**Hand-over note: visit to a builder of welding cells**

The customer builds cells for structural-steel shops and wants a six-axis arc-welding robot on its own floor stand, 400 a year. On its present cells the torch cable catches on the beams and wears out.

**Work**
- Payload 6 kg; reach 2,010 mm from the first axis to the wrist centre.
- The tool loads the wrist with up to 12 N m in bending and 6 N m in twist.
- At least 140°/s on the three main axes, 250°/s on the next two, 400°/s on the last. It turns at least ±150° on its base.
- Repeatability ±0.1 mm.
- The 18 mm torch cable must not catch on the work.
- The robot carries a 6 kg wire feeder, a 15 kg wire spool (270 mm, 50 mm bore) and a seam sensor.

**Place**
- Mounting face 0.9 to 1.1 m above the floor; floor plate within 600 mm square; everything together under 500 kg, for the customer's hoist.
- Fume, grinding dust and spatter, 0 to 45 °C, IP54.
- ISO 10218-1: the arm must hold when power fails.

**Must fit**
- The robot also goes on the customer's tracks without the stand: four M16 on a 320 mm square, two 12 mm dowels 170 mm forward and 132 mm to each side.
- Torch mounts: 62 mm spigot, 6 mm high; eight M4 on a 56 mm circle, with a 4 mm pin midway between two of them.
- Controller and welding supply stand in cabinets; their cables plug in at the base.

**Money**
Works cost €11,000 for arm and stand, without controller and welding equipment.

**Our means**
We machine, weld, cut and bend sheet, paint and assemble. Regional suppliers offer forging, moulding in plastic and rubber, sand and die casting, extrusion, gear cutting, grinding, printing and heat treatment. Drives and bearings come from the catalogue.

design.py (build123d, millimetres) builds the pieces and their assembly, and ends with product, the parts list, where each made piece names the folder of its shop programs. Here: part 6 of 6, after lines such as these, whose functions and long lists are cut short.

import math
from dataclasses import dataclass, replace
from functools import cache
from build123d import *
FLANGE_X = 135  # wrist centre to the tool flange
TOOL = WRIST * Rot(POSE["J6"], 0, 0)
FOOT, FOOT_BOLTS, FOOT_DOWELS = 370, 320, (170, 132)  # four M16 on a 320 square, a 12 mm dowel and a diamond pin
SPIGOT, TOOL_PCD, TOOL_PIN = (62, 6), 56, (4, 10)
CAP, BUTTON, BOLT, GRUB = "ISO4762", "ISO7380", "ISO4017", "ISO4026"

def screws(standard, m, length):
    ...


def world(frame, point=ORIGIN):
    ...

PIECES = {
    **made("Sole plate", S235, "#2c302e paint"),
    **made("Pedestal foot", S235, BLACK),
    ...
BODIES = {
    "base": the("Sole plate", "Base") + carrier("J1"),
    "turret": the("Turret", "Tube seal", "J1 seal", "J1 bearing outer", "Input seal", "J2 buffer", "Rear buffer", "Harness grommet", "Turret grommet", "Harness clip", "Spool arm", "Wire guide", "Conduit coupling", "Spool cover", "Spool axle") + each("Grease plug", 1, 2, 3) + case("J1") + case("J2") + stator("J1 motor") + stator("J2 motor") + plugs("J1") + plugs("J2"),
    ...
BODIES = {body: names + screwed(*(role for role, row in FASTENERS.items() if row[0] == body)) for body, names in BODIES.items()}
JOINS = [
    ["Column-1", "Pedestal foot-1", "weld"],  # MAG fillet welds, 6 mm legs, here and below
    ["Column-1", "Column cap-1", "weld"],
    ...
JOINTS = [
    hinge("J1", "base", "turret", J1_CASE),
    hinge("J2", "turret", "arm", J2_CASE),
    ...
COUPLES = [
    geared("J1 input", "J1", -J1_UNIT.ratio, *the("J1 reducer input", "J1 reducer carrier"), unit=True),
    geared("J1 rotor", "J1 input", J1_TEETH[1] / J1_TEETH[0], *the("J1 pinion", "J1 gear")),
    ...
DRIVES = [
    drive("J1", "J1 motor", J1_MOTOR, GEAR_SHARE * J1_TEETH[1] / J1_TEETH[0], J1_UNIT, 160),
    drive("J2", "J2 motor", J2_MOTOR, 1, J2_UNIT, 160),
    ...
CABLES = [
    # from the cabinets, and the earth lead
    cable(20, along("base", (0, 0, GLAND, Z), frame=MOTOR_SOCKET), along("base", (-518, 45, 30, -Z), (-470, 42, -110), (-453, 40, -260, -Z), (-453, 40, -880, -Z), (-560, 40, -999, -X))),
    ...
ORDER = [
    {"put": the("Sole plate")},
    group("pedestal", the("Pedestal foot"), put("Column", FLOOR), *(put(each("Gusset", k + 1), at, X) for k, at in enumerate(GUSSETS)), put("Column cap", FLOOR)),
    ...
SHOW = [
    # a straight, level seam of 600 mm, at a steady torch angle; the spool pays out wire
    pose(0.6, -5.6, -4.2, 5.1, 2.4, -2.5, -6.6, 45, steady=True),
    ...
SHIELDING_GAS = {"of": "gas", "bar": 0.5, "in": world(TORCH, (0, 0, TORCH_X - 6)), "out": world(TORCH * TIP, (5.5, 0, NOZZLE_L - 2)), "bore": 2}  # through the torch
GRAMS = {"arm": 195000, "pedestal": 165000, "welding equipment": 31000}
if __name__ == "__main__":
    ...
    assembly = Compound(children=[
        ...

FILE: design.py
        *screws(CAP, 6, 16),  # Cap screw M6x16
        *screws(CAP, 6, 20),  # Cap screw M6x20
        *screws(CAP, 6, 25),  # Cap screw M6x25
        *screws(CAP, 6, 30),  # Cap screw M6x30
        *screws(CAP, 8, 20),  # Cap screw M8x20
        *screws(CAP, 8, 25),  # Cap screw M8x25
        *screws(CAP, 8, 35),  # Cap screw M8x35
        *screws(CAP, 8, 40),  # Cap screw M8x40
        *screws(CAP, 10, 35),  # Cap screw M10x35
        *screws(CAP, 10, 40),  # Cap screw M10x40
        *screws(CAP, 12, 40),  # Cap screw M12x40
        *screws(CAP, 16, 25),  # Cap screw M16x25
        *screws(CAP, 16, 40),  # Cap screw M16x40
        *screws(BUTTON, 3, 6),  # Button screw M3x6
        *screws(BUTTON, 3, 8),  # Button screw M3x8
        *screws(BUTTON, 4, 10),  # Button screw M4x10
        *screws(BUTTON, 4, 16),  # Button screw M4x16
        *screws(BUTTON, 5, 6),  # Button screw M5x6
        *screws(BUTTON, 5, 12),  # Button screw M5x12
    ])
    product = {
        "name": "Six-axis arc-welding robot",
        "yearly": 400,
        "pieces": PIECES,
        "bodies": BODIES,
        "joins": JOINS,
        "joints": JOINTS,
        "couples": COUPLES,
        "drives": DRIVES,
        "tools": [{"on": "Tool flange-1", "at": world(TOOL, (FLANGE_X, 0, 0)), "payload_kg": 6}],
        "cables": CABLES,
        "order": ORDER,
        "show": SHOW,
        "stands": False,
        "mounted": ["Sole plate-1"],
        # The split grommets are potted round their leads with sealant, which is not drawn
        "spec": {"grams": sum(GRAMS.values()), "ip": 54, "flows": [SHIELDING_GAS], "mates": [["Base-1", f"holes {FOOT_BOLTS}"], ["Tool flange-1", f"PCD {TOOL_PCD}"]]},
    }
